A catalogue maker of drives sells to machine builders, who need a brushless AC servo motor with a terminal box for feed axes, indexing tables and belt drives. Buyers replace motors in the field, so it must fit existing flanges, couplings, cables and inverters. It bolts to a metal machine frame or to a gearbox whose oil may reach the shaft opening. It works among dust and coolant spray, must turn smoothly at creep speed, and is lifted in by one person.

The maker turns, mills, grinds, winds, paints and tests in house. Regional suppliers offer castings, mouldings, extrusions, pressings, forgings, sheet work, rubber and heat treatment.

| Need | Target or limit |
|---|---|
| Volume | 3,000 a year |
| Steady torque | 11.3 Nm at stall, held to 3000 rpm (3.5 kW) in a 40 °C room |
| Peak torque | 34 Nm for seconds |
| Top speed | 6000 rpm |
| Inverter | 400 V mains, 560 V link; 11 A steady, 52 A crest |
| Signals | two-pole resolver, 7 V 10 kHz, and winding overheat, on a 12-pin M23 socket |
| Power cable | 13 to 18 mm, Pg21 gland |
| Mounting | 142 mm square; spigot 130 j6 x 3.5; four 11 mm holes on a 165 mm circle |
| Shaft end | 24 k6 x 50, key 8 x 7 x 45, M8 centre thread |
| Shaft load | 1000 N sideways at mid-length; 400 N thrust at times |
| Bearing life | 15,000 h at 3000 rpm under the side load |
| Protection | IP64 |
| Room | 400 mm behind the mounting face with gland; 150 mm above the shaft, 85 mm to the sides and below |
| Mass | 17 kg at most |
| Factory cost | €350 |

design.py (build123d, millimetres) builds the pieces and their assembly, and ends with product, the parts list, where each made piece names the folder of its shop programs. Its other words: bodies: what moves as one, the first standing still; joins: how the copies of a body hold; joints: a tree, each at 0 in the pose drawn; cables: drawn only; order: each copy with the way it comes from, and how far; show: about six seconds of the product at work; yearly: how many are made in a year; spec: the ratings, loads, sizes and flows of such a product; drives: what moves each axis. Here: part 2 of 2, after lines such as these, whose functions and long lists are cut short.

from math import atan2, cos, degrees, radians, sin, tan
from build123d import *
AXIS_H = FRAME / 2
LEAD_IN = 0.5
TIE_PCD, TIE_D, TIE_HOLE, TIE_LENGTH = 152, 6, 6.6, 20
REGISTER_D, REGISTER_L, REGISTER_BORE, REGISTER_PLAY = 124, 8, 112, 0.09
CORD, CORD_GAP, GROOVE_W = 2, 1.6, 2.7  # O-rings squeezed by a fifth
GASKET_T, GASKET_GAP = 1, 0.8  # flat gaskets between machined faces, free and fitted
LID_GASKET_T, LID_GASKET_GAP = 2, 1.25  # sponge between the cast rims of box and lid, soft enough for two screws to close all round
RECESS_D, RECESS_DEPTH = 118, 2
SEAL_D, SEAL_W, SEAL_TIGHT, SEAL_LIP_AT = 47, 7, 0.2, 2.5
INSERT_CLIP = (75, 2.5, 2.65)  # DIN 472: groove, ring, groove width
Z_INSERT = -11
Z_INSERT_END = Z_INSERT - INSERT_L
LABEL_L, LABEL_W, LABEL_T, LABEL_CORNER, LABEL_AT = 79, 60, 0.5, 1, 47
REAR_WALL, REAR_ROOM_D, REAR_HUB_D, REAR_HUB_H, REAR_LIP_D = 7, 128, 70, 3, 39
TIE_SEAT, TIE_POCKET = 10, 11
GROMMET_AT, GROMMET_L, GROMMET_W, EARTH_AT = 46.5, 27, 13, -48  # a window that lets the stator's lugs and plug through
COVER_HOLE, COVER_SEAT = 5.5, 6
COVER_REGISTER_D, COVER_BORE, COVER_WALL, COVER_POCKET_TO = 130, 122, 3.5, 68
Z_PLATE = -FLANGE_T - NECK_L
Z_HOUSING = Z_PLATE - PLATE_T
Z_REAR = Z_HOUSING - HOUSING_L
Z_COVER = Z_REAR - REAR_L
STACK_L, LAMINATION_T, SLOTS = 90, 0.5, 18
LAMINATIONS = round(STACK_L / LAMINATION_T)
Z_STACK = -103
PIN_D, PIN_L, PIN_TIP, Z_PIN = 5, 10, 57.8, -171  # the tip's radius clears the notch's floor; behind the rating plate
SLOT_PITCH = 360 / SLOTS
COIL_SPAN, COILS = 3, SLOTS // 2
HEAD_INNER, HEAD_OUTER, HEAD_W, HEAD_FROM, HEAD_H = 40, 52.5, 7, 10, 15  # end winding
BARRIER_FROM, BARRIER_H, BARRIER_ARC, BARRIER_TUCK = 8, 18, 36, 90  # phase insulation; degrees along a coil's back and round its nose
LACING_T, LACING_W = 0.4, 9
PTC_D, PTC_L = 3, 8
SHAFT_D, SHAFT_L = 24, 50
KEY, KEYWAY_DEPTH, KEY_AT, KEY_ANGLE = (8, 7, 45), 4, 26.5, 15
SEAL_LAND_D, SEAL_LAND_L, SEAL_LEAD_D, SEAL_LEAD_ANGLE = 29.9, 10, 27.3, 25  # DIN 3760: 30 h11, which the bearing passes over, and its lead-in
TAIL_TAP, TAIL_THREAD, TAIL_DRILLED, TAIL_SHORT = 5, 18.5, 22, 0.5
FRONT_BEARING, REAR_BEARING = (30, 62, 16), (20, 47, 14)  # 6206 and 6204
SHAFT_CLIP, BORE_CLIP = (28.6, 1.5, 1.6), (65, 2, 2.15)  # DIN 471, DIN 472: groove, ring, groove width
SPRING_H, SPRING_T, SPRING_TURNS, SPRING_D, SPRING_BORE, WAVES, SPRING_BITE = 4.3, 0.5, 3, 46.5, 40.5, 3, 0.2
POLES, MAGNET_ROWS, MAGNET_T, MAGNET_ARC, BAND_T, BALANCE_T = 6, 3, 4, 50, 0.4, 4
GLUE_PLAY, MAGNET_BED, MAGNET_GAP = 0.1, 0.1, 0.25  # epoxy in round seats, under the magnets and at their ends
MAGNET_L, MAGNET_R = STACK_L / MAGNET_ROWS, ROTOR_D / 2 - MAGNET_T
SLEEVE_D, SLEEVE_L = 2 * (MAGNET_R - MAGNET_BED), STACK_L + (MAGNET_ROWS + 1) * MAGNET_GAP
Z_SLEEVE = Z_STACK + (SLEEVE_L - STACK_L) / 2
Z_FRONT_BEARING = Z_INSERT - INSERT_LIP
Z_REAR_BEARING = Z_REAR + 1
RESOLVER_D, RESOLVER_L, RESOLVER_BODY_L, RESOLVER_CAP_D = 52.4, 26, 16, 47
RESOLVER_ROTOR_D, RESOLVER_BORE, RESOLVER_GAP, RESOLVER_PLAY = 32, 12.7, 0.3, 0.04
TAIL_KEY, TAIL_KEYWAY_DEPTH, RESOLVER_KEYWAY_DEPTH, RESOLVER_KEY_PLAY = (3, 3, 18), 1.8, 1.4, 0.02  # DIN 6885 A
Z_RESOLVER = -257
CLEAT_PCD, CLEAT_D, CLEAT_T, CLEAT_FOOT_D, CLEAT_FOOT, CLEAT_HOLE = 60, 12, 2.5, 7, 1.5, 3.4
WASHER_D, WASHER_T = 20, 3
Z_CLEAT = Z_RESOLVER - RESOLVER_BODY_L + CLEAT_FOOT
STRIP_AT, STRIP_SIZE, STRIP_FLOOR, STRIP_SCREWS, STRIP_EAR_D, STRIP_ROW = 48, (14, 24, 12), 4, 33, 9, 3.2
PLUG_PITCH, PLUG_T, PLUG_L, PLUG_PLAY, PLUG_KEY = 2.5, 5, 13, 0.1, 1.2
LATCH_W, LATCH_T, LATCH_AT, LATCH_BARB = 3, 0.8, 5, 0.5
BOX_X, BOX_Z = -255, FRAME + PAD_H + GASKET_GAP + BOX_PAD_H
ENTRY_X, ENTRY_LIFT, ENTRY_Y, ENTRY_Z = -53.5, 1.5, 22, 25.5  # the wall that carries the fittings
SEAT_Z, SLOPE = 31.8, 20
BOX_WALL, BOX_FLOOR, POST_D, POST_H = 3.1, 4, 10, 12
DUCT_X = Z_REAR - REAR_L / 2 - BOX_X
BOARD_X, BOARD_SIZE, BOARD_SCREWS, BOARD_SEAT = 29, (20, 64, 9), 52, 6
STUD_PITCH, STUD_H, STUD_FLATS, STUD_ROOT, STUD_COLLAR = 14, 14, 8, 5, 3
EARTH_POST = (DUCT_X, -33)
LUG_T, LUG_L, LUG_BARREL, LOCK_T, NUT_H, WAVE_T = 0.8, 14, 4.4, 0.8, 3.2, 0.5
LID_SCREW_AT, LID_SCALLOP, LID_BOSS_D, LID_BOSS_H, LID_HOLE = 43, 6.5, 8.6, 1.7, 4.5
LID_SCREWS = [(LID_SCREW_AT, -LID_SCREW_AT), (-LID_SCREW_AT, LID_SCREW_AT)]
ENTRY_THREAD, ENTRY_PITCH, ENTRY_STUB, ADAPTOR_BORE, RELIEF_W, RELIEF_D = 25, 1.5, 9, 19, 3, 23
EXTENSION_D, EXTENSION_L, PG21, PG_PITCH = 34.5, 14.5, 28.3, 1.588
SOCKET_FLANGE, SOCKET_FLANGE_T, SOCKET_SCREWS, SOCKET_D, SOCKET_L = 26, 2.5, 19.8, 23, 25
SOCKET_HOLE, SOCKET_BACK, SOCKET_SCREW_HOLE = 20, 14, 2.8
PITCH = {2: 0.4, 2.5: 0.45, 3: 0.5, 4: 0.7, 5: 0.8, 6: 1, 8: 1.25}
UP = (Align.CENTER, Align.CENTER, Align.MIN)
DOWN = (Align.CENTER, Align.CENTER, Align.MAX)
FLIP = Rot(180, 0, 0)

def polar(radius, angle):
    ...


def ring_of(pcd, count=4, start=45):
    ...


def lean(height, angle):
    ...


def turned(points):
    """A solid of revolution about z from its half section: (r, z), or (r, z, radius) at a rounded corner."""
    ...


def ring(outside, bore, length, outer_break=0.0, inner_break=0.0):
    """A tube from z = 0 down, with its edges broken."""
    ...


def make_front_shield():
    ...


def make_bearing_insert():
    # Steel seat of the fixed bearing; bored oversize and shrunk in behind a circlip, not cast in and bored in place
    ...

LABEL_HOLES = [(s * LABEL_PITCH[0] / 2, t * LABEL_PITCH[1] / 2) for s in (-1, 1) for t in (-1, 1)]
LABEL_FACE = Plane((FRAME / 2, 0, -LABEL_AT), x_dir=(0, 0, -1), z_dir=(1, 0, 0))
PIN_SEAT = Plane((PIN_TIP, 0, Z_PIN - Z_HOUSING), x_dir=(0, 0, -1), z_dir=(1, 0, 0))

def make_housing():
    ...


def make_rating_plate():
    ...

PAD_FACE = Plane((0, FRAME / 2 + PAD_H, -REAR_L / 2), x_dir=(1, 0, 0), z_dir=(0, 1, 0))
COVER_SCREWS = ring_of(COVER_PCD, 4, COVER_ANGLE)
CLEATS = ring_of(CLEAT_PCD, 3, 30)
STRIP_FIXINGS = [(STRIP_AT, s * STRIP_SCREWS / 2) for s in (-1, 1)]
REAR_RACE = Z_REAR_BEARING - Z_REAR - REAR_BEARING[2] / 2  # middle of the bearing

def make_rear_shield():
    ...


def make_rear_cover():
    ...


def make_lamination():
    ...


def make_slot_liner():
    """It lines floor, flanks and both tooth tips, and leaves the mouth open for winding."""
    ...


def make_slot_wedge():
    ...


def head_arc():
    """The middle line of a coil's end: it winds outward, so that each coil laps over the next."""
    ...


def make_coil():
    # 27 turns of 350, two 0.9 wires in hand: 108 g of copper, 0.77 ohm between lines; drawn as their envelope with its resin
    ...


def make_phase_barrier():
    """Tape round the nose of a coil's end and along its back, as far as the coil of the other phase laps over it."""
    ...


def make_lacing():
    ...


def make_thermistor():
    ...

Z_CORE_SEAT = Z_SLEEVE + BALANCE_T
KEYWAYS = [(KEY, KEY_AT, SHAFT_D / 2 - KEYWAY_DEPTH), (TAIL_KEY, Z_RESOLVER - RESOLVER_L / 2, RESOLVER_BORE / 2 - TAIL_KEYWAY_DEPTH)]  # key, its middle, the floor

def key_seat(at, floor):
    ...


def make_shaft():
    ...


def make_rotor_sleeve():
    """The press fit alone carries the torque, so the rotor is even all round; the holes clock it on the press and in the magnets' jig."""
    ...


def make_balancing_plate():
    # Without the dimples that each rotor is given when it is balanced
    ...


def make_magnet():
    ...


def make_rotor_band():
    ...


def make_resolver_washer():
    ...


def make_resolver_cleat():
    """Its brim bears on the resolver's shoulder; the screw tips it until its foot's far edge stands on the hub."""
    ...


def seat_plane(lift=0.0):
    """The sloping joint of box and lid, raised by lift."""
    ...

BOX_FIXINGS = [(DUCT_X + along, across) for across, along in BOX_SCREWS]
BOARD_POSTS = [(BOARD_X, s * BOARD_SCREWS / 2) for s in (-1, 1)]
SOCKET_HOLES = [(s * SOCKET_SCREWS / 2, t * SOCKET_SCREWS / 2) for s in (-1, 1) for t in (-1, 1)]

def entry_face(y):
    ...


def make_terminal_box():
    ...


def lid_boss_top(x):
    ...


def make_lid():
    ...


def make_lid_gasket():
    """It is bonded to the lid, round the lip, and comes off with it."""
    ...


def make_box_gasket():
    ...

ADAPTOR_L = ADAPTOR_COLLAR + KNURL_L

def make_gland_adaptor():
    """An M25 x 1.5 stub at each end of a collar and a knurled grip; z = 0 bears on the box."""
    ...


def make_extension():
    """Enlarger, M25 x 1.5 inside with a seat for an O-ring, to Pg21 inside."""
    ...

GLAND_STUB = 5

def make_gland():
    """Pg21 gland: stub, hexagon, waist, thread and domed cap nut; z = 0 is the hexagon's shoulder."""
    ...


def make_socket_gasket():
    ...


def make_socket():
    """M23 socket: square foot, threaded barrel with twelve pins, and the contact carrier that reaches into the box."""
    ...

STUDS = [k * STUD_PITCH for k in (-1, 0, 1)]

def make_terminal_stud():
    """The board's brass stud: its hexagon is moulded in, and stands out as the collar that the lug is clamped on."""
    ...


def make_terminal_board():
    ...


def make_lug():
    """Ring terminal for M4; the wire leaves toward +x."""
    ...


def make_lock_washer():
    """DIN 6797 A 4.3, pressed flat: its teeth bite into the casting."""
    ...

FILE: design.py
def make_grommet():
    brim, wall = 1.5, 1.2
    with BuildPart() as grommet:
        for top, height, grown, mode in ((0, REAR_WALL, 0, Mode.ADD), (brim, brim, wall, Mode.ADD), (-REAR_WALL, brim, wall, Mode.ADD), (brim, REAR_WALL + 2 * brim, -wall, Mode.SUBTRACT)):
            with BuildSketch(Plane.XY.offset(top)):
                SlotOverall(GROMMET_L + 2 * grown, GROMMET_W + 2 * grown)
            extrude(amount=-height, mode=mode)
    return grommet.part


# Poles and place of the plugs of socket, resolver and thermistors; each pole of one row is joined to its neighbour in the other
PLUGS = [(8, Pos(STRIP_ROW, 0, STRIP_FLOOR)), (6, Pos(-STRIP_ROW, 3, STRIP_FLOOR) * Rot(0, 0, 180)), (2, Pos(-STRIP_ROW, -8, STRIP_FLOOR) * Rot(0, 0, 180))]
STRIP_SIDE = STRIP_SIZE[0] / 2 - STRIP_ROW


def plug_section(poles, play=0.0):
    """One corner is cut off as its key."""
    with BuildSketch() as section:
        Rectangle(PLUG_T + 2 * play, poles * PLUG_PITCH + 2 * play)
        chamfer(section.vertices().group_by(Axis.X)[0].sort_by(Axis.Y)[0], PLUG_KEY)
    return section.sketch


def make_signal_strip():
    with BuildPart() as strip:
        Box(*STRIP_SIZE, align=UP)
        with BuildSketch():
            SlotCenterToCenter(STRIP_SCREWS, STRIP_EAR_D, rotation=90)
            with Locations(*[(0, y) for _, y in STRIP_FIXINGS]):
                Circle(LID_HOLE / 2, mode=Mode.SUBTRACT)
        extrude(amount=STRIP_FLOOR)
        for poles, place in PLUGS:
            with BuildSketch(Plane(place)):
                add(plug_section(poles, PLUG_PLAY))
            extrude(amount=PLUG_L, mode=Mode.SUBTRACT)
            with Locations(place * Pos(STRIP_SIDE, 0, LATCH_AT)):  # the latch's notch
                Box(2 * (LATCH_BARB + PLUG_PLAY), LATCH_W + 2 * PLUG_PLAY, 2.5, align=DOWN, mode=Mode.SUBTRACT)
    return strip.part


def make_plug(poles):
    """A crimp housing with a lead-in, and a latch that reaches down the strip's side."""
    inner, outer, bridge, tip = STRIP_SIDE + PLUG_PLAY, STRIP_SIDE + PLUG_PLAY + LATCH_T, PLUG_L - 1.5, LATCH_AT - 2
    with BuildPart() as plug:
        extrude(plug_section(poles), amount=PLUG_L, dir=(0, 0, 1))
        chamfer(plug.edges().group_by(Axis.Z)[0], LEAD_IN)
        with BuildSketch(Plane.XZ):
            Polygon((0, PLUG_L), (0, bridge), (inner, bridge), (inner, LATCH_AT), (STRIP_SIDE - LATCH_BARB, LATCH_AT), (inner, tip), (outer, tip), (outer, PLUG_L), align=None)
        extrude(amount=LATCH_W / 2, both=True)
    return plug.part


def make_inner_ring(bore, outside, width):
    section = (outside - bore) / 2
    with BuildPart() as race:
        add(ring(bore + 0.64 * section, bore, width, 0, LEAD_IN))
        with Locations((0, 0, -width / 2)):
            Torus((bore + section) / 2, 0.3 * section + 0.02, mode=Mode.SUBTRACT)
    return race.part


def make_outer_ring(bore, outside, width):
    """With the row of balls as its envelope, and two seals that lie a little below the ring's faces."""
    section = (outside - bore) / 2
    land, lip = outside - 0.6 * section, bore + 0.64 * section + 0.1
    with BuildPart() as race:
        add(ring(outside, land, width, LEAD_IN))
        with Locations((0, 0, -0.3), (0, 0, 1.3 - width)):
            add(ring(land, lip, 1))
        with Locations((0, 0, -width / 2)):
            Torus((bore + section) / 2, 0.3 * section)
    return race.part


def make_circlip(outside, bore, thickness, eye_at):
    with BuildPart() as clip:
        with BuildSketch():
            Circle(outside / 2)
            Circle(bore / 2, mode=Mode.SUBTRACT)
            with Locations((-4.5, eye_at), (4.5, eye_at)):
                Circle(2.4)
                Circle(1, mode=Mode.SUBTRACT)
            Rectangle(4, outside, align=(Align.CENTER, Align.MIN), mode=Mode.SUBTRACT)
        extrude(amount=-thickness)
    return clip.part


def make_wave_spring():
    """Three nested turns, 6 high when free, 110 N a millimetre: 185 N as fitted, 165 N with the motor hot."""
    thick = SPRING_TURNS * SPRING_T
    rise = (SPRING_H + SPRING_BITE - thick) / 2
    rims = [Edge.make_spline([Vector(*polar(d / 2, a), rise * (cos(radians(WAVES * a)) - 1)) for a in range(0, 360, 10)], periodic=True) for d in (SPRING_BORE, SPRING_D)]
    with BuildPart() as spring:
        add(Solid.extrude(Face.make_surface_from_curves(*rims), (0, 0, -thick)))
    return spring.part


def make_lip_seal():
    """Its open side and sealing lip face outward, to a gearbox's oil; grease lies between that lip and the dust lip behind it."""
    lip, r, web = SEAL_LAND_D / 2, (SEAL_D + SEAL_TIGHT) / 2, 2 - SEAL_W
    return turned([(r - 2, 0), (r, 0), (r, LEAD_IN - SEAL_W), (r - LEAD_IN, -SEAL_W), (lip + 0.1, -SEAL_W), (lip + 1.5, web - 0.5), (lip, -SEAL_LIP_AT), (lip + 1, 1 - SEAL_LIP_AT),
                   (lip + 3, 1 - SEAL_LIP_AT), (lip + 3, web), (r - 2, web)])


def make_o_ring(bore):
    with BuildPart() as seal:
        Torus((bore + CORD) / 2, CORD / 2)
    return seal.part


def make_key(width, height, length):
    with BuildPart() as key:
        with BuildSketch():
            SlotOverall(length, width)
        extrude(amount=height)
        chamfer(key.edges().group_by(Axis.Z)[0] + key.edges().group_by(Axis.Z)[-1], 0.3)
    return key.part


def make_resolver_stator():
    bore = RESOLVER_ROTOR_D / 2 + RESOLVER_GAP
    return turned([(bore, 0), (RESOLVER_D / 2 - LEAD_IN, 0), (RESOLVER_D / 2, -LEAD_IN), (RESOLVER_D / 2, -RESOLVER_BODY_L), (RESOLVER_CAP_D / 2, -RESOLVER_BODY_L),
                   (RESOLVER_CAP_D / 2, -RESOLVER_L), (bore, -RESOLVER_L)])


def make_resolver_rotor():
    with BuildPart() as rotor:
        add(ring(RESOLVER_ROTOR_D, RESOLVER_BORE, RESOLVER_L, LEAD_IN, LEAD_IN))
        Box(RESOLVER_BORE / 2 + RESOLVER_KEYWAY_DEPTH, TAIL_KEY[0] + RESOLVER_KEY_PLAY, RESOLVER_L, align=(Align.MIN, Align.CENTER, Align.MAX), mode=Mode.SUBTRACT)
    return rotor.part


def shank(d, length):
    tip = min(0.12 * d, 0.6)
    return [(0, -length), (d / 2 - tip, -length), (d / 2, tip - length), (d / 2, 0)]


def make_cap_screw(d, length):
    """ISO 4762"""
    head, socket = {2.5: (4.5, 2), 3: (5.5, 2.5), 4: (7, 3), 5: (8.5, 4), 6: (10, 5)}[d]
    with BuildPart() as screw:
        add(turned([*shank(d, length), (head / 2, 0), (head / 2, 0.9 * d), (head / 2 - 0.1 * d, d), (0, d)]))
        with BuildSketch(Plane.XY.offset(d)):
            RegularPolygon(socket / 2, 6, major_radius=False)
        extrude(amount=-0.55 * d, mode=Mode.SUBTRACT)
    return screw.part


def make_pan_screw(d, length):
    """ISO 7045"""
    head, height = {2: (4, 1.6), 4: (8, 3.1)}[d]
    with BuildPart() as screw:
        add(turned([*shank(d, length), (head / 2, 0), (head / 2, height), (0, height)]))
        fillet(screw.edges().group_by(Axis.Z)[-1], 0.55 * height)
        with BuildSketch(Plane.XY.offset(height)):
            Rectangle(0.5 * head, 0.12 * head)
            Rectangle(0.12 * head, 0.5 * head)
        extrude(amount=-0.55 * height, mode=Mode.SUBTRACT)
    return screw.part


def make_stator_pin():
    """ISO 2338; z = 0 is the tip in the stack's notch."""
    r, slim, bevel = PIN_D / 2, PIN_D / 2 - 0.2, 0.8
    return turned([(0, 0), (slim, 0), (r, bevel), (r, PIN_L - bevel), (slim, PIN_L), (0, PIN_L)])


def make_nut():
    """ISO 4032 M4"""
    with BuildPart() as nut:
        with BuildSketch():
            RegularPolygon(3.5, 6, major_radius=False)
            Circle(2, mode=Mode.SUBTRACT)
        extrude(amount=NUT_H)
    return nut.part


def make_wave_washer():
    """DIN 137 M4, pressed flat."""
    with BuildPart() as washer:
        Cylinder(4.5, WAVE_T, align=UP)
        Hole(2.15)
    return washer.part


# ================================================================ assembly
MOTOR = Plane((0, 0, AXIS_H), x_dir=(0, 1, 0), z_dir=(1, 0, 0)).location
ROTOR = MOTOR * Rot(0, 0, 90 + KEY_ANGLE)
BOX = Pos(BOX_X, 0, BOX_Z)


def at(z, x=0.0, y=0.0, turn=0.0, frame=MOTOR):
    return frame * Rot(0, 0, turn) * Pos(x, y, z)


Z_HEADS = (Z_STACK + HEAD_FROM + HEAD_H, Z_STACK - STACK_L - HEAD_FROM - HEAD_H)  # outer faces of the end windings
PTC_COILS = (3, 4, 5)
PTC_AT = head_arc().position_at(0.5)
THERMISTORS = [at(Z_HEADS[1], PTC_AT.X, PTC_AT.Y, k * 2 * SLOT_PITCH) * Rot(0, 0, 15) for k in PTC_COILS]
GLAND_SEAT = BOX * entry_face(-ENTRY_Y).location
SOCKET_SEAT = BOX * entry_face(ENTRY_Y).location * Pos(0, 0, GASKET_GAP)
LABEL_SEAT = at(Z_HOUSING) * LABEL_FACE.location
STRIP_SEAT = at(Z_REAR - REAR_WALL, STRIP_AT) * FLIP
BOARD_TOP = POST_H + BOARD_SIZE[2]
# On each stud's brass collar: the winding's lug, spring washer, nut; then washer and nut for the supply's lug. No contact is clamped against plastic
LUGS = [*[BOX * Pos(BOARD_X, y, BOARD_TOP + STUD_COLLAR) * Rot(0, 0, 180) for y in STUDS],
        BOX * Pos(*EARTH_POST, POST_H + LOCK_T) * Rot(0, 0, 90),
        at(Z_REAR - REAR_WALL - LOCK_T, EARTH_AT) * FLIP * Rot(0, 0, -90)]

if __name__ == "__main__":
    lamination, liner, wedge, coil, barrier = make_lamination(), make_slot_liner(), make_slot_wedge(), make_coil(), make_phase_barrier()
    lacing, thermistor, magnet, plate, cleat = make_lacing(), make_thermistor(), make_magnet(), make_balancing_plate(), make_resolver_cleat()
    register_ring, lug, lock_washer, nut = make_o_ring(REGISTER_D - 2 * CORD), make_lug(), make_lock_washer(), make_nut()
    tie_screw, cover_screw, box_screw, cleat_screw = make_cap_screw(TIE_D, TIE_LENGTH), make_cap_screw(5, 16), make_cap_screw(4, 12), make_cap_screw(3, 10)
    lid_screw, earth_screw, socket_screw, plate_screw = make_pan_screw(4, 16), make_pan_screw(4, 8), make_cap_screw(2.5, 8), make_pan_screw(2, 5)
    entry_ring, wave_washer, strip_screw, stud = make_o_ring(RELIEF_D), make_wave_washer(), make_cap_screw(4, 10), make_terminal_stud()
    sunk = (GASKET_GAP - GASKET_T) / 2
    assembly = Compound(children=[
        at(Z_HOUSING) * make_housing(),  # Housing-1
        at(0) * make_front_shield(),  # Front shield-1
        at(Z_REAR) * make_rear_shield(),  # Rear shield-1
        at(Z_COVER) * make_rear_cover(),  # Rear cover-1
        *[at(z) * register_ring for z in (Z_HOUSING - REGISTER_L / 2, Z_REAR + REGISTER_L / 2)],  # Shield O-ring
        at(Z_COVER + REGISTER_L / 2) * make_o_ring(COVER_REGISTER_D - 2 * CORD),  # Cover O-ring-1
        *[at(Z_PLATE, x, y) * tie_screw for x, y in ring_of(TIE_PCD)],  # Shield screw
        *[at(Z_REAR - TIE_SEAT, x, y) * FLIP * tie_screw for x, y in ring_of(TIE_PCD)],  # Shield screw
        *[at(Z_COVER - COVER_SEAT, x, y) * FLIP * cover_screw for x, y in COVER_SCREWS],  # Cover screw
        LABEL_SEAT * make_rating_plate(),  # Rating plate-1
        *[LABEL_SEAT * Pos(x, y, LABEL_T) * plate_screw for x, y in LABEL_HOLES],  # Plate screw
        at(Z_HOUSING) * PIN_SEAT.location * make_stator_pin(),  # Stator pin-1
        *[at(Z_STACK - STACK_L + (k + 1) * LAMINATION_T) * lamination for k in range(LAMINATIONS)],  # Stator lamination
        *[at(Z_STACK, turn=k * SLOT_PITCH) * liner for k in range(SLOTS)],  # Slot liner
        *[at(Z_STACK, turn=k * SLOT_PITCH) * wedge for k in range(SLOTS)],  # Slot wedge
        *[at(Z_STACK, turn=k * 2 * SLOT_PITCH) * coil for k in range(COILS)],  # Stator coil
        *[at(z, turn=k * 2 * SLOT_PITCH) * barrier for z in (Z_STACK + BARRIER_FROM, Z_STACK - STACK_L - BARRIER_FROM - BARRIER_H) for k in range(COILS)],  # Phase barrier
        *[at(z) * lacing for z in (Z_HEADS[0] - 3, Z_HEADS[1] + 3 + LACING_W)],  # Lacing
        *[place * thermistor for place in THERMISTORS],  # Thermistor
        at(0, frame=ROTOR) * make_shaft(),  # Shaft-1
        ROTOR * key_seat(*KEYWAYS[0][1:]).location * make_key(*KEY),  # Output key-1
        ROTOR * key_seat(*KEYWAYS[1][1:]).location * make_key(*TAIL_KEY),  # Resolver key-1
        at(Z_SLEEVE, frame=ROTOR) * make_rotor_sleeve(),  # Rotor sleeve-1
        *[at(z, frame=ROTOR) * plate for z in (Z_CORE_SEAT, Z_SLEEVE - SLEEVE_L)],  # Balancing plate
        # Each row is set on by a third of a slot pitch against cogging
        *[at(Z_SLEEVE - MAGNET_GAP - row * (MAGNET_L + MAGNET_GAP), turn=k * 360 / POLES + row * SLOT_PITCH / MAGNET_ROWS, frame=ROTOR) * magnet for row in range(MAGNET_ROWS) for k in range(POLES)],  # Rotor magnet
        at(Z_SLEEVE + BALANCE_T / 2, frame=ROTOR) * make_rotor_band(),  # Rotor band-1
        at(Z_INSERT) * make_bearing_insert(),  # Bearing insert-1
        at(Z_FRONT_BEARING) * make_inner_ring(*FRONT_BEARING),  # Front bearing inner-1
        at(Z_FRONT_BEARING) * make_outer_ring(*FRONT_BEARING),  # Front bearing outer-1
        at(Z_FRONT_BEARING + SHAFT_CLIP[1]) * make_circlip(35.6, SHAFT_CLIP[0], SHAFT_CLIP[1], 17.4),  # Shaft circlip-1
        at(Z_FRONT_BEARING - FRONT_BEARING[2]) * make_circlip(BORE_CLIP[0], 55, BORE_CLIP[1], 26.5),  # Bore circlip-1
        at(Z_INSERT_END) * make_circlip(INSERT_CLIP[0], 63, INSERT_CLIP[1], 31),  # Insert circlip-1
        at(-RECESS_DEPTH) * make_lip_seal(),  # Shaft seal-1
        at(Z_REAR_BEARING) * make_inner_ring(*REAR_BEARING),  # Rear bearing inner-1
        at(Z_REAR_BEARING) * make_outer_ring(*REAR_BEARING),  # Rear bearing outer-1
        at(Z_REAR + REAR_RACE) * make_o_ring(REAR_BEARING[1]),  # Bearing O-ring-1
        at(Z_REAR_BEARING - REAR_BEARING[2] + SPRING_BITE / 2) * make_wave_spring(),  # Wave spring-1
        at(Z_RESOLVER) * make_resolver_stator(),  # Resolver stator-1
        at(Z_RESOLVER, frame=ROTOR) * make_resolver_rotor(),  # Resolver rotor-1
        at(Z_RESOLVER - RESOLVER_L) * make_resolver_washer(),  # Resolver washer-1
        at(Z_RESOLVER - RESOLVER_L - WASHER_T) * FLIP * make_cap_screw(TAIL_TAP, 20),  # Resolver screw-1
        *[at(Z_CLEAT, x, y) * cleat for x, y in CLEATS],  # Resolver cleat
        *[at(Z_CLEAT - CLEAT_FOOT - CLEAT_T, x, y) * FLIP * cleat_screw for x, y in CLEATS],  # Cleat screw
        at(Z_REAR, 0, GROMMET_AT) * make_grommet(),  # Grommet-1
        STRIP_SEAT * make_signal_strip(),  # Signal strip-1
        *[STRIP_SEAT * Pos(0, y, STRIP_FLOOR) * strip_screw for _, y in STRIP_FIXINGS],  # Strip screw
        STRIP_SEAT * PLUGS[0][1] * make_plug(PLUGS[0][0]),  # Socket plug-1
        STRIP_SEAT * PLUGS[1][1] * make_plug(PLUGS[1][0]),  # Resolver plug-1
        STRIP_SEAT * PLUGS[2][1] * make_plug(PLUGS[2][0]),  # Thermistor plug-1
        at(Z_REAR) * PAD_FACE.location * Pos(0, 0, sunk) * make_box_gasket(),  # Box gasket-1
        BOX * make_terminal_box(),  # Terminal box-1
        *[BOX * Pos(x, y, BOX_FLOOR) * box_screw for x, y in BOX_FIXINGS],  # Box screw
        *[BOX * Pos(x, y, POST_H + BOARD_SEAT) * box_screw for x, y in BOARD_POSTS],  # Box screw
        BOX * Pos(BOARD_X, 0, POST_H) * make_terminal_board(),  # Terminal board-1
        *[BOX * Pos(BOARD_X, y, BOARD_TOP) * stud for y in STUDS],  # Terminal stud
        *[place * lug for place in LUGS[:3]],  # Phase lug
        *[place * Pos(0, 0, -LOCK_T) * lock_washer for place in LUGS[3:]],  # Earth lock washer
        *[place * lug for place in LUGS[3:]],  # Earth lug
        *[place * Pos(0, 0, z) * nut for z in (LUG_T + WAVE_T, LUG_T + NUT_H + 2 * WAVE_T) for place in LUGS[:3]],  # Terminal nut
        *[place * Pos(0, 0, LUG_T + z) * wave_washer for z in (0, WAVE_T + NUT_H) for place in LUGS[:3]],  # Terminal washer
        *[place * Pos(0, 0, LUG_T) * earth_screw for place in LUGS[3:]],  # Earth screw
        BOX * seat_plane().location * Pos(-lean(LID_GASKET_GAP, SLOPE), 0, (LID_GASKET_GAP - LID_GASKET_T) / 2) * make_lid_gasket(),  # Lid gasket-1
        BOX * make_lid(),  # Lid-1
        *[BOX * Pos(x, y, lid_boss_top(x)) * lock_washer for x, y in LID_SCREWS],  # Earth lock washer
        *[BOX * Pos(x, y, lid_boss_top(x) + LOCK_T) * lid_screw for x, y in LID_SCREWS],  # Lid screw
        GLAND_SEAT * make_gland_adaptor(),  # Gland adaptor-1
        *[GLAND_SEAT * Pos(0, 0, z) * entry_ring for z in (-RELIEF_W / 2, ADAPTOR_L + RELIEF_W / 2)],  # Entry O-ring
        GLAND_SEAT * Pos(0, 0, ADAPTOR_L) * make_extension(),  # Gland enlarger-1
        GLAND_SEAT * Pos(0, 0, ADAPTOR_L + EXTENSION_L) * make_gland(),  # Cable gland-1
        SOCKET_SEAT * make_socket(),  # Signal socket-1
        SOCKET_SEAT * Pos(0, 0, sunk - GASKET_GAP) * make_socket_gasket(),  # Socket gasket-1
        *[SOCKET_SEAT * Pos(x, y, SOCKET_FLANGE_T) * socket_screw for x, y in SOCKET_HOLES],  # Socket screw
    ])


# ================================================================ product
def copies(name, count, first=1):
    return [f"{name}-{k}" for k in range(first, first + count)]


def made(folder, material, finish, **more):
    return {"folder": folder, "material": material, "finish": finish, **more}


def bought(name, material, finish, grams, **more):
    return {"bought": name, "material": material, "finish": finish, "grams": grams, **more}


def thread(male, d, pitch, start, end):
    return {"male": male, "d": d, "pitch": pitch, "from": [0, 0, start], "to": [0, 0, end]}


def put(names, way, travel):
    return {"put": [names] if isinstance(names, str) else names, "from": list(way), "travel": travel}


def wound(name):
    return {"put": [name], "in_place": "wound"}


def point(place, *p):
    return [round(v, 2) for v in (place * Pos(*p)).position]


def way(place, *v):
    return [round(c, 3) for c in ((place * Pos(*v)).position - place.position).normalized()]


def via(place, p, direction):
    return ["frame", point(place, *p), way(place, *direction)]


def lead(d, colour, *through):
    return {"d": d, "finish": colour + " rubber", "through": list(through)}


def on_head(radius, angle, z, heading=1):
    """A place on an end winding, passed round the shaft."""
    return via(at(z, turn=angle), (radius, 0, 0), (0, heading, 0))


def through_grommet(x, y):
    return [via(MOTOR, (x, GROMMET_AT + y, z), (0, 0, -1)) for z in (Z_REAR + 2, Z_REAR - REAR_WALL - 2)]


def rising(x, y, z):
    """From the rear end winding through the grommet, and up the duct into the box."""
    return [*through_grommet(x, y), via(BOX, (DUCT_X + z, x, -12), ABOVE), via(BOX, (DUCT_X + z, x, BOX_FLOOR + 1), ABOVE)]


def into_lug(k, heading=-1):
    return via(LUGS[k], (LUG_L, 0, LUG_BARREL / 2), (heading, 0, 0))


def into_plug(k, y=0.0):
    return via(STRIP_SEAT * PLUGS[k][1], (0, y, PLUG_L), (0, 0, -1))


def from_thermistor(k, end, heading):
    return via(THERMISTORS[k], (0, end * PTC_L / 2, -PTC_D / 2), (0, heading, 0))


FRONT, BACK, ABOVE, BELOW, SIDE = (1, 0, 0), (-1, 0, 0), (0, 0, 1), (0, 0, -1), (0, 1, 0)
KEY_UP = way(ROTOR, 1, 0, 0)
PAINT, NICKEL = "#1b1b1d paint", "nickel"
STACK, LINERS, WEDGES = copies("Stator lamination", LAMINATIONS), copies("Slot liner", SLOTS), copies("Slot wedge", SLOTS)
WINDING, BARRIERS, MAGNETS = copies("Stator coil", COILS), copies("Phase barrier", 2 * COILS), copies("Rotor magnet", POLES * MAGNET_ROWS)
HOT_RUNNING = "FKM seals, high-temperature polyurea grease"
FRONT_BALLS, REAR_BALLS = f"deep groove ball bearing 6206-2RS C3, 30 x 62 x 16, {HOT_RUNNING}", f"deep groove ball bearing 6204-2RS C3, 20 x 47 x 14, {HOT_RUNNING}"
RESOLVER = "frameless resolver size 21, 2 poles, 7 V 10 kHz, bore 12.7 with keyway"
BOARD = "terminal board with three collared M4 brass studs, 690 V 25 A"

product = {
    "name": "Brushless AC servo motor, 142 flange, 11.3 Nm",
    "yearly": 3000,
    "pieces": {
        "Housing": made("housing", "aluminium 6063-T6", PAINT),
        "Front shield": made("front_shield", "aluminium A356", PAINT),
        "Rear shield": made("rear_shield", "aluminium A356", PAINT),
        "Rear cover": made("rear_cover", "aluminium A356", PAINT),
        "Terminal box": made("terminal_box", "aluminium A356", PAINT),
        "Lid": made("lid", "aluminium A380", PAINT),
        "Rating plate": made("rating_plate", "aluminium 5052-H32", "#303236 paint"),
        "Gland adaptor": made("gland_adaptor", "aluminium 6061-T6", PAINT, threads=[
            thread(True, ENTRY_THREAD, ENTRY_PITCH, -RELIEF_W, -ENTRY_STUB), thread(True, ENTRY_THREAD, ENTRY_PITCH, ADAPTOR_L + RELIEF_W, ADAPTOR_L + ENTRY_STUB)]),
        "Box gasket": made("box_gasket", "rubber NBR", "black rubber"),
        "Lid gasket": made("lid_gasket", "foam", "black rubber"),
        "Stator lamination": made("stator_lamination", "electrical steel M400-50A", "steel"),
        "Slot liner": made("slot_liner", "PPSU", "white plastic", flexible=True),
        "Slot wedge": made("slot_wedge", "PPS-GF40", "brown plastic"),
        "Shaft": made("shaft", "steel C45", "steel"),
        "Rotor sleeve": made("rotor_sleeve", "mild steel S235", "steel"),
        "Balancing plate": made("balancing_plate", "aluminium 6061-T6", "aluminium"),
        "Bearing insert": made("bearing_insert", "steel C45", "steel"),
        "Resolver washer": made("resolver_washer", "stainless steel 303", "stainless steel"),
        "Resolver cleat": made("resolver_cleat", "stainless steel 303", "stainless steel"),
        "Stator coil": bought("enamelled copper wire 2 x 0.9, class H, 27 turns, impregnated", "copper", "copper", 125),
        "Phase barrier": bought("aramid paper phase insulation tape 18 x 0.25, class H", "aramid paper", "white plastic", 0.15, flexible=True),
        "Lacing": bought("glass lacing tape 9 wide", "glass fibre", "white fabric", 2),
        "Thermistor": bought("PTC thermistor DIN 44081, 150 C", "ceramic", "blue plastic", 0.5),
        "Stator pin": bought("parallel pin ISO 2338 5 m6 x 10 A1", "stainless steel 303", "stainless steel", 1.5),
        "Rotor magnet": bought("arc magnet NdFeB N35SH, R28 x 4 x 30, 50 degrees", "neodymium", NICKEL, 23.5),
        "Rotor band": bought("resin glass banding tape 0.2, two layers", "glass fibre", "#c9b874 plastic", 14),
        "Output key": bought("parallel key DIN 6885 A 8 x 7 x 45", "steel C45", "steel", 19),
        "Resolver key": bought("parallel key DIN 6885 A 3 x 3 x 18", "steel C45", "steel", 1.2),
        "Insert circlip": bought("circlip DIN 472 72 x 2.5", "spring steel", "blackened steel", 18, flexible=True),
        "Front bearing inner": bought(FRONT_BALLS, "bearing steel 100Cr6", "steel", 65),
        "Front bearing outer": bought(FRONT_BALLS, "bearing steel 100Cr6", "steel", 135),
        "Rear bearing inner": bought(REAR_BALLS, "bearing steel 100Cr6", "steel", 32),
        "Rear bearing outer": bought(REAR_BALLS, "bearing steel 100Cr6", "steel", 75),
        "Shaft circlip": bought("circlip DIN 471 30 x 1.5", "spring steel", "blackened steel", 3.5, flexible=True),
        "Bore circlip": bought("circlip DIN 472 62 x 2", "spring steel", "blackened steel", 12, flexible=True),
        "Wave spring": bought("nested wave spring 46.5 x 40.5, three turns of 0.5, free height 6", "spring steel", "blackened steel", 4.8, flexible=True),
        "Shaft seal": bought("radial shaft seal DIN 3760 AS 30 x 47 x 7, greased", "rubber FKM", "brown rubber", 14),
        "Shield O-ring": {"bought": "ORING 120x2", "material": "rubber FKM"},
        "Cover O-ring": {"bought": "ORING 126x2", "material": "rubber FKM"},
        "Bearing O-ring": {"bought": "ORING 47x2", "material": "rubber FKM"},
        "Entry O-ring": {"bought": "ORING 23x2", "material": "rubber NBR"},
        "Socket gasket": bought("flat gasket 1 thick for an M23 socket's flange", "rubber NBR", "black rubber", 0.4),
        "Grommet": bought("oval grommet for a 27 x 13 hole in a 7 wall", "silicone", "black rubber", 1.3),
        "Signal strip": bought("plug-in terminal strip, 8 poles, two keyed rows, pitch 2.5, 160 V 6 A, with fixing flanges", "PA6-GF30 V0", "grey plastic", 6),
        "Socket plug": bought("keyed crimp plug with latch, 8 poles, pitch 2.5, 160 V 6 A", "PA6-GF30 V0", "white plastic", 2.4),
        "Resolver plug": bought("keyed crimp plug with latch, 6 poles, pitch 2.5, 160 V 6 A", "PA6-GF30 V0", "white plastic", 1.8),
        "Thermistor plug": bought("keyed crimp plug with latch, 2 poles, pitch 2.5, 160 V 6 A", "PA6-GF30 V0", "white plastic", 0.6),
        "Resolver stator": bought(RESOLVER, "steel", "steel", 190),
        "Resolver rotor": bought(RESOLVER, "steel", "steel", 90),
        "Terminal board": bought(BOARD, "PBT-GF30 V0", "#d9d2bc plastic", 19),
        "Terminal stud": bought(BOARD, "brass", "brass", 4.9, threads=[thread(True, 4, PITCH[4], STUD_COLLAR, STUD_H)]),
        "Phase lug": bought("crimp ring terminal M4, 2.5 mm2", "copper", "tin", 1.2),
        "Earth lug": bought("crimp ring terminal M4, 2.5 mm2, earth lug", "copper", "tin", 1.2),
        "Earth lock washer": bought("toothed lock washer DIN 6797 A 4.3", "spring steel", "zinc steel", 0.2),
        "Gland enlarger": bought("gland enlarger M25 x 1.5 to Pg21", "brass", NICKEL, 48, threads=[  # passes the same cable
            thread(False, ENTRY_THREAD, ENTRY_PITCH, RELIEF_W, ENTRY_STUB), thread(False, PG21, PG_PITCH, ENTRY_STUB, EXTENSION_L)]),
        "Cable gland": bought("cable gland Pg21 with O-ring, 13 to 18, clear bore 19, IP68", "brass", NICKEL, 75, threads=[thread(True, PG21, PG_PITCH, 0, -GLAND_STUB)]),
        "Signal socket": bought("M23 signal socket, 12 pins, flange mount, 160 V 7 A", "brass", NICKEL, 50),
        "Shield screw": {"bought": "ISO4762 M6x20", "finish": PAINT},
        "Cover screw": {"bought": "ISO4762 M5x16", "finish": PAINT},
        "Resolver screw": {"bought": "ISO4762 M5x20"},
        "Cleat screw": {"bought": "ISO4762 M3x10"},
        "Strip screw": {"bought": "ISO4762 M4x10"},
        "Box screw": {"bought": "ISO4762 M4x12"},
        "Lid screw": {"bought": "ISO7045 M4x16", "finish": PAINT},
        "Earth screw": {"bought": "ISO7045 M4x8", "finish": "brass"},
        "Socket screw": {"bought": "ISO4762 M2.5x8", "finish": PAINT},
        "Plate screw": {"bought": "ISO7045 M2x5", "finish": NICKEL},
        "Terminal nut": {"bought": "ISO4032 M4", "finish": "brass"},
        "Terminal washer": {"bought": "DIN137 M4"},
    },
    "bodies": {
        "frame": ["Housing-1"],
        "rotor": ["Shaft-1", "Output key-1", "Resolver key-1", "Rotor sleeve-1", *copies("Balancing plate", 2), *MAGNETS, "Rotor band-1", "Front bearing inner-1",
                  "Rear bearing inner-1", "Shaft circlip-1", "Resolver rotor-1", "Resolver washer-1", "Resolver screw-1"],
    },
    "joins": [
        # The laminations' bonding varnish is baked into a stack, which is shrunk into the hot housing
        *[[a, b, "glue"] for a, b in zip(STACK, STACK[1:])],
        *[[name, "Housing-1", "press"] for name in STACK],
        ["Stator pin-1", "Housing-1", "glue"],  # retaining compound, which also seals the hole
        # Impregnating resin bonds the whole stator, and the lacing goes round all coils
        *[[name, WINDING[(k // 2 if k % 2 == 0 else (k - COIL_SPAN) // 2) % COILS], "glue"] for names in (LINERS, WEDGES) for k, name in enumerate(names)],
        *[[name, STACK[0], "glue"] for name in LINERS],
        *[[name, WINDING[k % COILS], "glue"] for k, name in enumerate(BARRIERS)],
        *[[name, WINDING[0], "tie"] for name in copies("Lacing", 2)],
        *[[name, WINDING[k], "glue"] for name, k in zip(copies("Thermistor", 3), PTC_COILS)],
        *[[name, "Shaft-1", "press"] for name in ("Rotor sleeve-1", "Front bearing inner-1", "Rear bearing inner-1", "Output key-1", "Resolver key-1")],
        *[[name, "Rotor sleeve-1", "glue"] for name in (*MAGNETS, *copies("Balancing plate", 2))],
        *[["Rotor band-1", name, "glue"] for name in (MAGNETS[POLES], *copies("Balancing plate", 2))],
        ["Bearing insert-1", "Front shield-1", "press"],
        ["Shaft seal-1", "Front shield-1", "press"],
        ["Shaft circlip-1", "Shaft-1", "snap"],
        ["Bore circlip-1", "Bearing insert-1", "snap"],
        ["Insert circlip-1", "Front shield-1", "snap"],
        *[[name, "Signal strip-1", "snap"] for name in ("Socket plug-1", "Resolver plug-1", "Thermistor plug-1")],
        ["Lid gasket-1", "Lid-1", "glue"],
    ],
    "joints": [{"name": "shaft", "type": "hinge", "on": "frame", "moves": "rotor", "at": [Z_STACK - STACK_L / 2, 0, AXIS_H], "axis": [1, 0, 0]}],

    # 88 V per 1000 rpm is 1.03 Nm per ampere: 11.3 Nm at 11 A, 34 Nm at 52 A crest with the teeth saturating; 6000 rpm.
    "drives": [{"joint": "shaft", "by": ["Stator coil-1", "Rotor magnet-1"], "rated": 11.3, "peak": 34, "speed": 36000, "brake": False}],
    # Rails, all from the separate inverter, which is fused, limits the current, and gives the emergency stop and safe torque off:
    #   power     560 V link, 530 V crest between lines, 11 A steady, 52 A crest for seconds: gland, lugs between the two nuts of studs U V W,
    #             then three 2.5 mm2 leads to coils 1, 2 and 3; every third coil is in series, and coils 7, 8 and 9 end in the star point
    #   earth     the supply's lug goes under the box's earth screw; a lead bonds the rear shield, and toothed washers the lid
    #   resolver  7 V 10 kHz 60 mA out, sine and cosine back: socket pins 1 to 6, the socket's lead and plug, the strip, a plug and three screened pairs to the resolver's stator
    #   overheat  2.5 V 1 mA: socket pins 7 and 8, the same lead and strip, a plug and a pair to the three thermistors in series, which trip the inverter at 150 C
    # There is no brake and no fan.
    "cables": [
        lead(3, "red", on_head(42.5, 12, Z_HEADS[1] - 1.5), on_head(42, 50, Z_HEADS[1] - 5), *rising(3.5, 0, 2), into_lug(2)),
        lead(3, "yellow", on_head(45, 64, Z_HEADS[1] - 1.5), *rising(0, 0, 2), into_lug(1)),
        lead(3, "blue", on_head(47, 114, Z_HEADS[1] - 1.5, -1), *rising(-3.5, 0, 2), into_lug(0)),
        *[lead(2.2, "white", *[on_head(r, 2 * SLOT_PITCH * k + angle, Z_HEADS[0] + lift) for r, angle, lift in ((50.5, 50, 1.1), (46, 90, 4.5), (42, 130, 1.1))]) for k in range(COILS - 3)],
        *[lead(2.2, "white", *[on_head(50.5, 2 * SLOT_PITCH * (k + n) + 50, Z_HEADS[1] - lift) for n, lift in ((0, 1.1), (0.5, 3), (1, 1.1))]) for k in (6, 7)],
        lead(3, "green", into_lug(3, 1), via(BOX, (DUCT_X, -8, BOX_FLOOR), (0, 0, -1)), via(BOX, (DUCT_X, -8, -9), (0, 0, -1)),
             via(MOTOR, (-30, 40, Z_REAR - 17), (-1, -0.9, 0.3)), into_lug(4)),
        lead(4, "grey", via(MOTOR, (RESOLVER_CAP_D / 2, -3, Z_RESOLVER - RESOLVER_L + 5), (1, 0, 0)), into_plug(1)),
        lead(4.5, "grey", via(SOCKET_SEAT, (0, 0, -SOCKET_BACK), (0, 0, -1)), *[via(BOX, (DUCT_X - 5, 4, z), (0, 0, -1)) for z in (BOX_FLOOR + 1, -12)],
             via(MOTOR, (25, 42, Z_COVER + 6), (1, -0.5, -0.3)), via(MOTOR, (48, 17, Z_COVER + 3), (0.4, -1, 0)), into_plug(0)),
        *[lead(1, "black", from_thermistor(k, 1, 1), from_thermistor(k + 1, -1, 1)) for k in (0, 1)],
        lead(1, "black", from_thermistor(0, -1, -1), on_head(42, 115, Z_HEADS[1] - 6, -1), *through_grommet(8, 1),
             via(MOTOR, (34, 32, Z_REAR - 30), (1, -1, -0.3)), into_plug(2, PLUG_PITCH / 2)),
        lead(1, "black", from_thermistor(2, 1, 1), on_head(40, 242, Z_HEADS[1] - 9, -1), on_head(40, 180, Z_HEADS[1] - 9, -1), on_head(40, 120, Z_HEADS[1] - 9, -1),
             *through_grommet(8, -1), via(MOTOR, (33, 31, Z_REAR - 30), (1, -1, -0.3)), into_plug(2, -PLUG_PITCH / 2)),
    ],
    "order": [
        {"group": "stator", "steps": [
            {"put": [STACK[0]]},
            *[put(name, FRONT, 1) for name in STACK[1:]],
            put(LINERS, FRONT, 100),
            *[wound(name) for name in WINDING],
            put(WEDGES, FRONT, 125),
            put(BARRIERS[:COILS], FRONT, 20),
            put(BARRIERS[COILS:], BACK, 20),
            put(copies("Thermistor", 3), BACK, 10),
            *[wound(name) for name in copies("Lacing", 2)]]},
        {"group": "rotor", "steps": [
            {"put": ["Shaft-1"]},
            put("Balancing plate-1", BACK, 190),
            put("Rotor sleeve-1", BACK, 185),
            *[put(name, way(ROTOR, *polar(1, k * 360 / POLES + k // POLES * SLOT_PITCH / MAGNET_ROWS + MAGNET_ARC / 2), 0), 15) for k, name in enumerate(MAGNETS)],
            put("Balancing plate-2", BACK, 95),
            wound("Rotor band-1"),
            put(["Rear bearing inner-1", "Rear bearing outer-1"], BACK, 55),
            put("Resolver key-1", KEY_UP, 10)]},
        {"group": "drive end", "steps": [
            {"put": ["Front shield-1"]},
            put("Bearing insert-1", BACK, 65),
            put(["Front bearing inner-1", "Front bearing outer-1"], BACK, 60),
            put("Bore circlip-1", BACK, 45),
            put("Insert circlip-1", BACK, 40),
            put("Shield O-ring-1", BACK, 10),
            put("@rotor", BACK, 125),
            put("Shaft circlip-1", FRONT, 70),
            put("Shaft seal-1", FRONT, 60)]},
        {"group": "rear end", "steps": [
            {"put": ["Rear shield-1"]},
            put("Grommet-1", FRONT, 20),
            put("Wave spring-1", FRONT, 30),
            put("Bearing O-ring-1", FRONT, 20),
            put("Shield O-ring-2", FRONT, 10),
            put("Earth lock washer-2", BACK, 45),
            put("Earth lug-2", BACK, 45),
            put("Earth screw-2", BACK, 50),
            put("Signal strip-1", BACK, 45),
            put(copies("Strip screw", 2), BACK, 50)]},
        {"group": "lid", "steps": [{"put": ["Lid-1"]}, put("Lid gasket-1", BELOW, 10)]},
        {"group": "cover", "steps": [{"put": ["Rear cover-1"]}, put("Cover O-ring-1", FRONT, 10)]},
        {"group": "adaptor", "steps": [{"put": ["Gland adaptor-1"]}, put("Entry O-ring-1", FRONT, 10), put("Entry O-ring-2", BACK, 10)]},
        {"put": ["Housing-1"]},
        put("@stator", FRONT, 165),
        put("Stator pin-1", SIDE, 15),
        put("@rear end", BACK, 15),
        put(copies("Shield screw", 4, 5), BACK, 60),
        put("Thermistor plug-1", BACK, 40),
        put("@drive end", FRONT, 225),
        # Each goes in from the side of the neck; a straight ball-end driver reaches it through the mounting hole in front of it, 8 degrees off its axis
        *[{"put": [name], "path": [[TIE_LENGTH + 2, 0, 0], [20 * c for c in way(MOTOR, x, y, 0)]]} for name, (x, y) in zip(copies("Shield screw", 4), ring_of(TIE_PCD))],
        put(["Resolver stator-1", "Resolver rotor-1"], BACK, 30),
        put("Resolver washer-1", BACK, 10),
        put("Resolver screw-1", BACK, 20),
        put(copies("Resolver cleat", 3), BACK, 20),
        put("Resolver plug-1", BACK, 40),
        # Before these are tightened, direct current from U to V and W locks the rotor, and the resolver's stator is turned until its sine is zero
        put(copies("Cleat screw", 3), BACK, 25),
        put("Box gasket-1", ABOVE, 10),
        put("Terminal box-1", ABOVE, 10),
        put(copies("Box screw", 4), ABOVE, 60),
        put(["Terminal board-1", *copies("Terminal stud", 3)], ABOVE, 45),
        put(copies("Box screw", 2, 5), ABOVE, 45),
        put("Earth lock washer-1", ABOVE, 45),
        put([*copies("Phase lug", 3), "Earth lug-1"], ABOVE, 45),
        put([*copies("Terminal washer", 3), "Earth screw-1"], ABOVE, 45),
        put(copies("Terminal nut", 3), ABOVE, 40),
        put(copies("Terminal washer", 3, 4), ABOVE, 40),
        put(copies("Terminal nut", 3, 4), ABOVE, 40),
        put("Socket gasket-1", BACK, 5),
        # The socket comes with its lead; the plug goes ahead of it, endwise through the socket's hole and down the duct
        put("Signal socket-1", BACK, 20),
        put(copies("Socket screw", 4), BACK, 35),
        put("Socket plug-1", BACK, 40),
        put("@adaptor", BACK, 15),
        put("Gland enlarger-1", BACK, 15),
        put("Cable gland-1", BACK, 10),
        put("@cover", BACK, 20),
        put(copies("Cover screw", 4), BACK, 30),
        put("@lid", ABOVE, 45),
        put(copies("Earth lock washer", 2, 3), ABOVE, 45),
        put(copies("Lid screw", 2), ABOVE, 55),
        put("Rating plate-1", SIDE, 10),
        put(copies("Plate screw", 4), SIDE, 10),
        put("Output key-1", KEY_UP, 10),
    ],
    "show": [{"move": {"shaft": 90}, "seconds": 0.8}, {"move": {"shaft": 270}, "seconds": 1}, {"move": {"shaft": -90}, "seconds": 1.4},
             {"move": {"shaft": 1080}, "seconds": 3, "steady": True}],
    "spec": {
        "grams": 14000,
        "volts": 400, "watts": 3500, "ip": 64,  # the power is an estimate: near the stall torque at 3000 rpm
        "mates": [["Front shield-1", "PCD 165"]],
        "loads": [{"on": "Shaft-1", "newtons": 1000, "way": [0, 0, -1], "at": [SHAFT_L / 2, 0, AXIS_H]}, {"joint": "shaft", "newton_metres": 34}],
    },
}
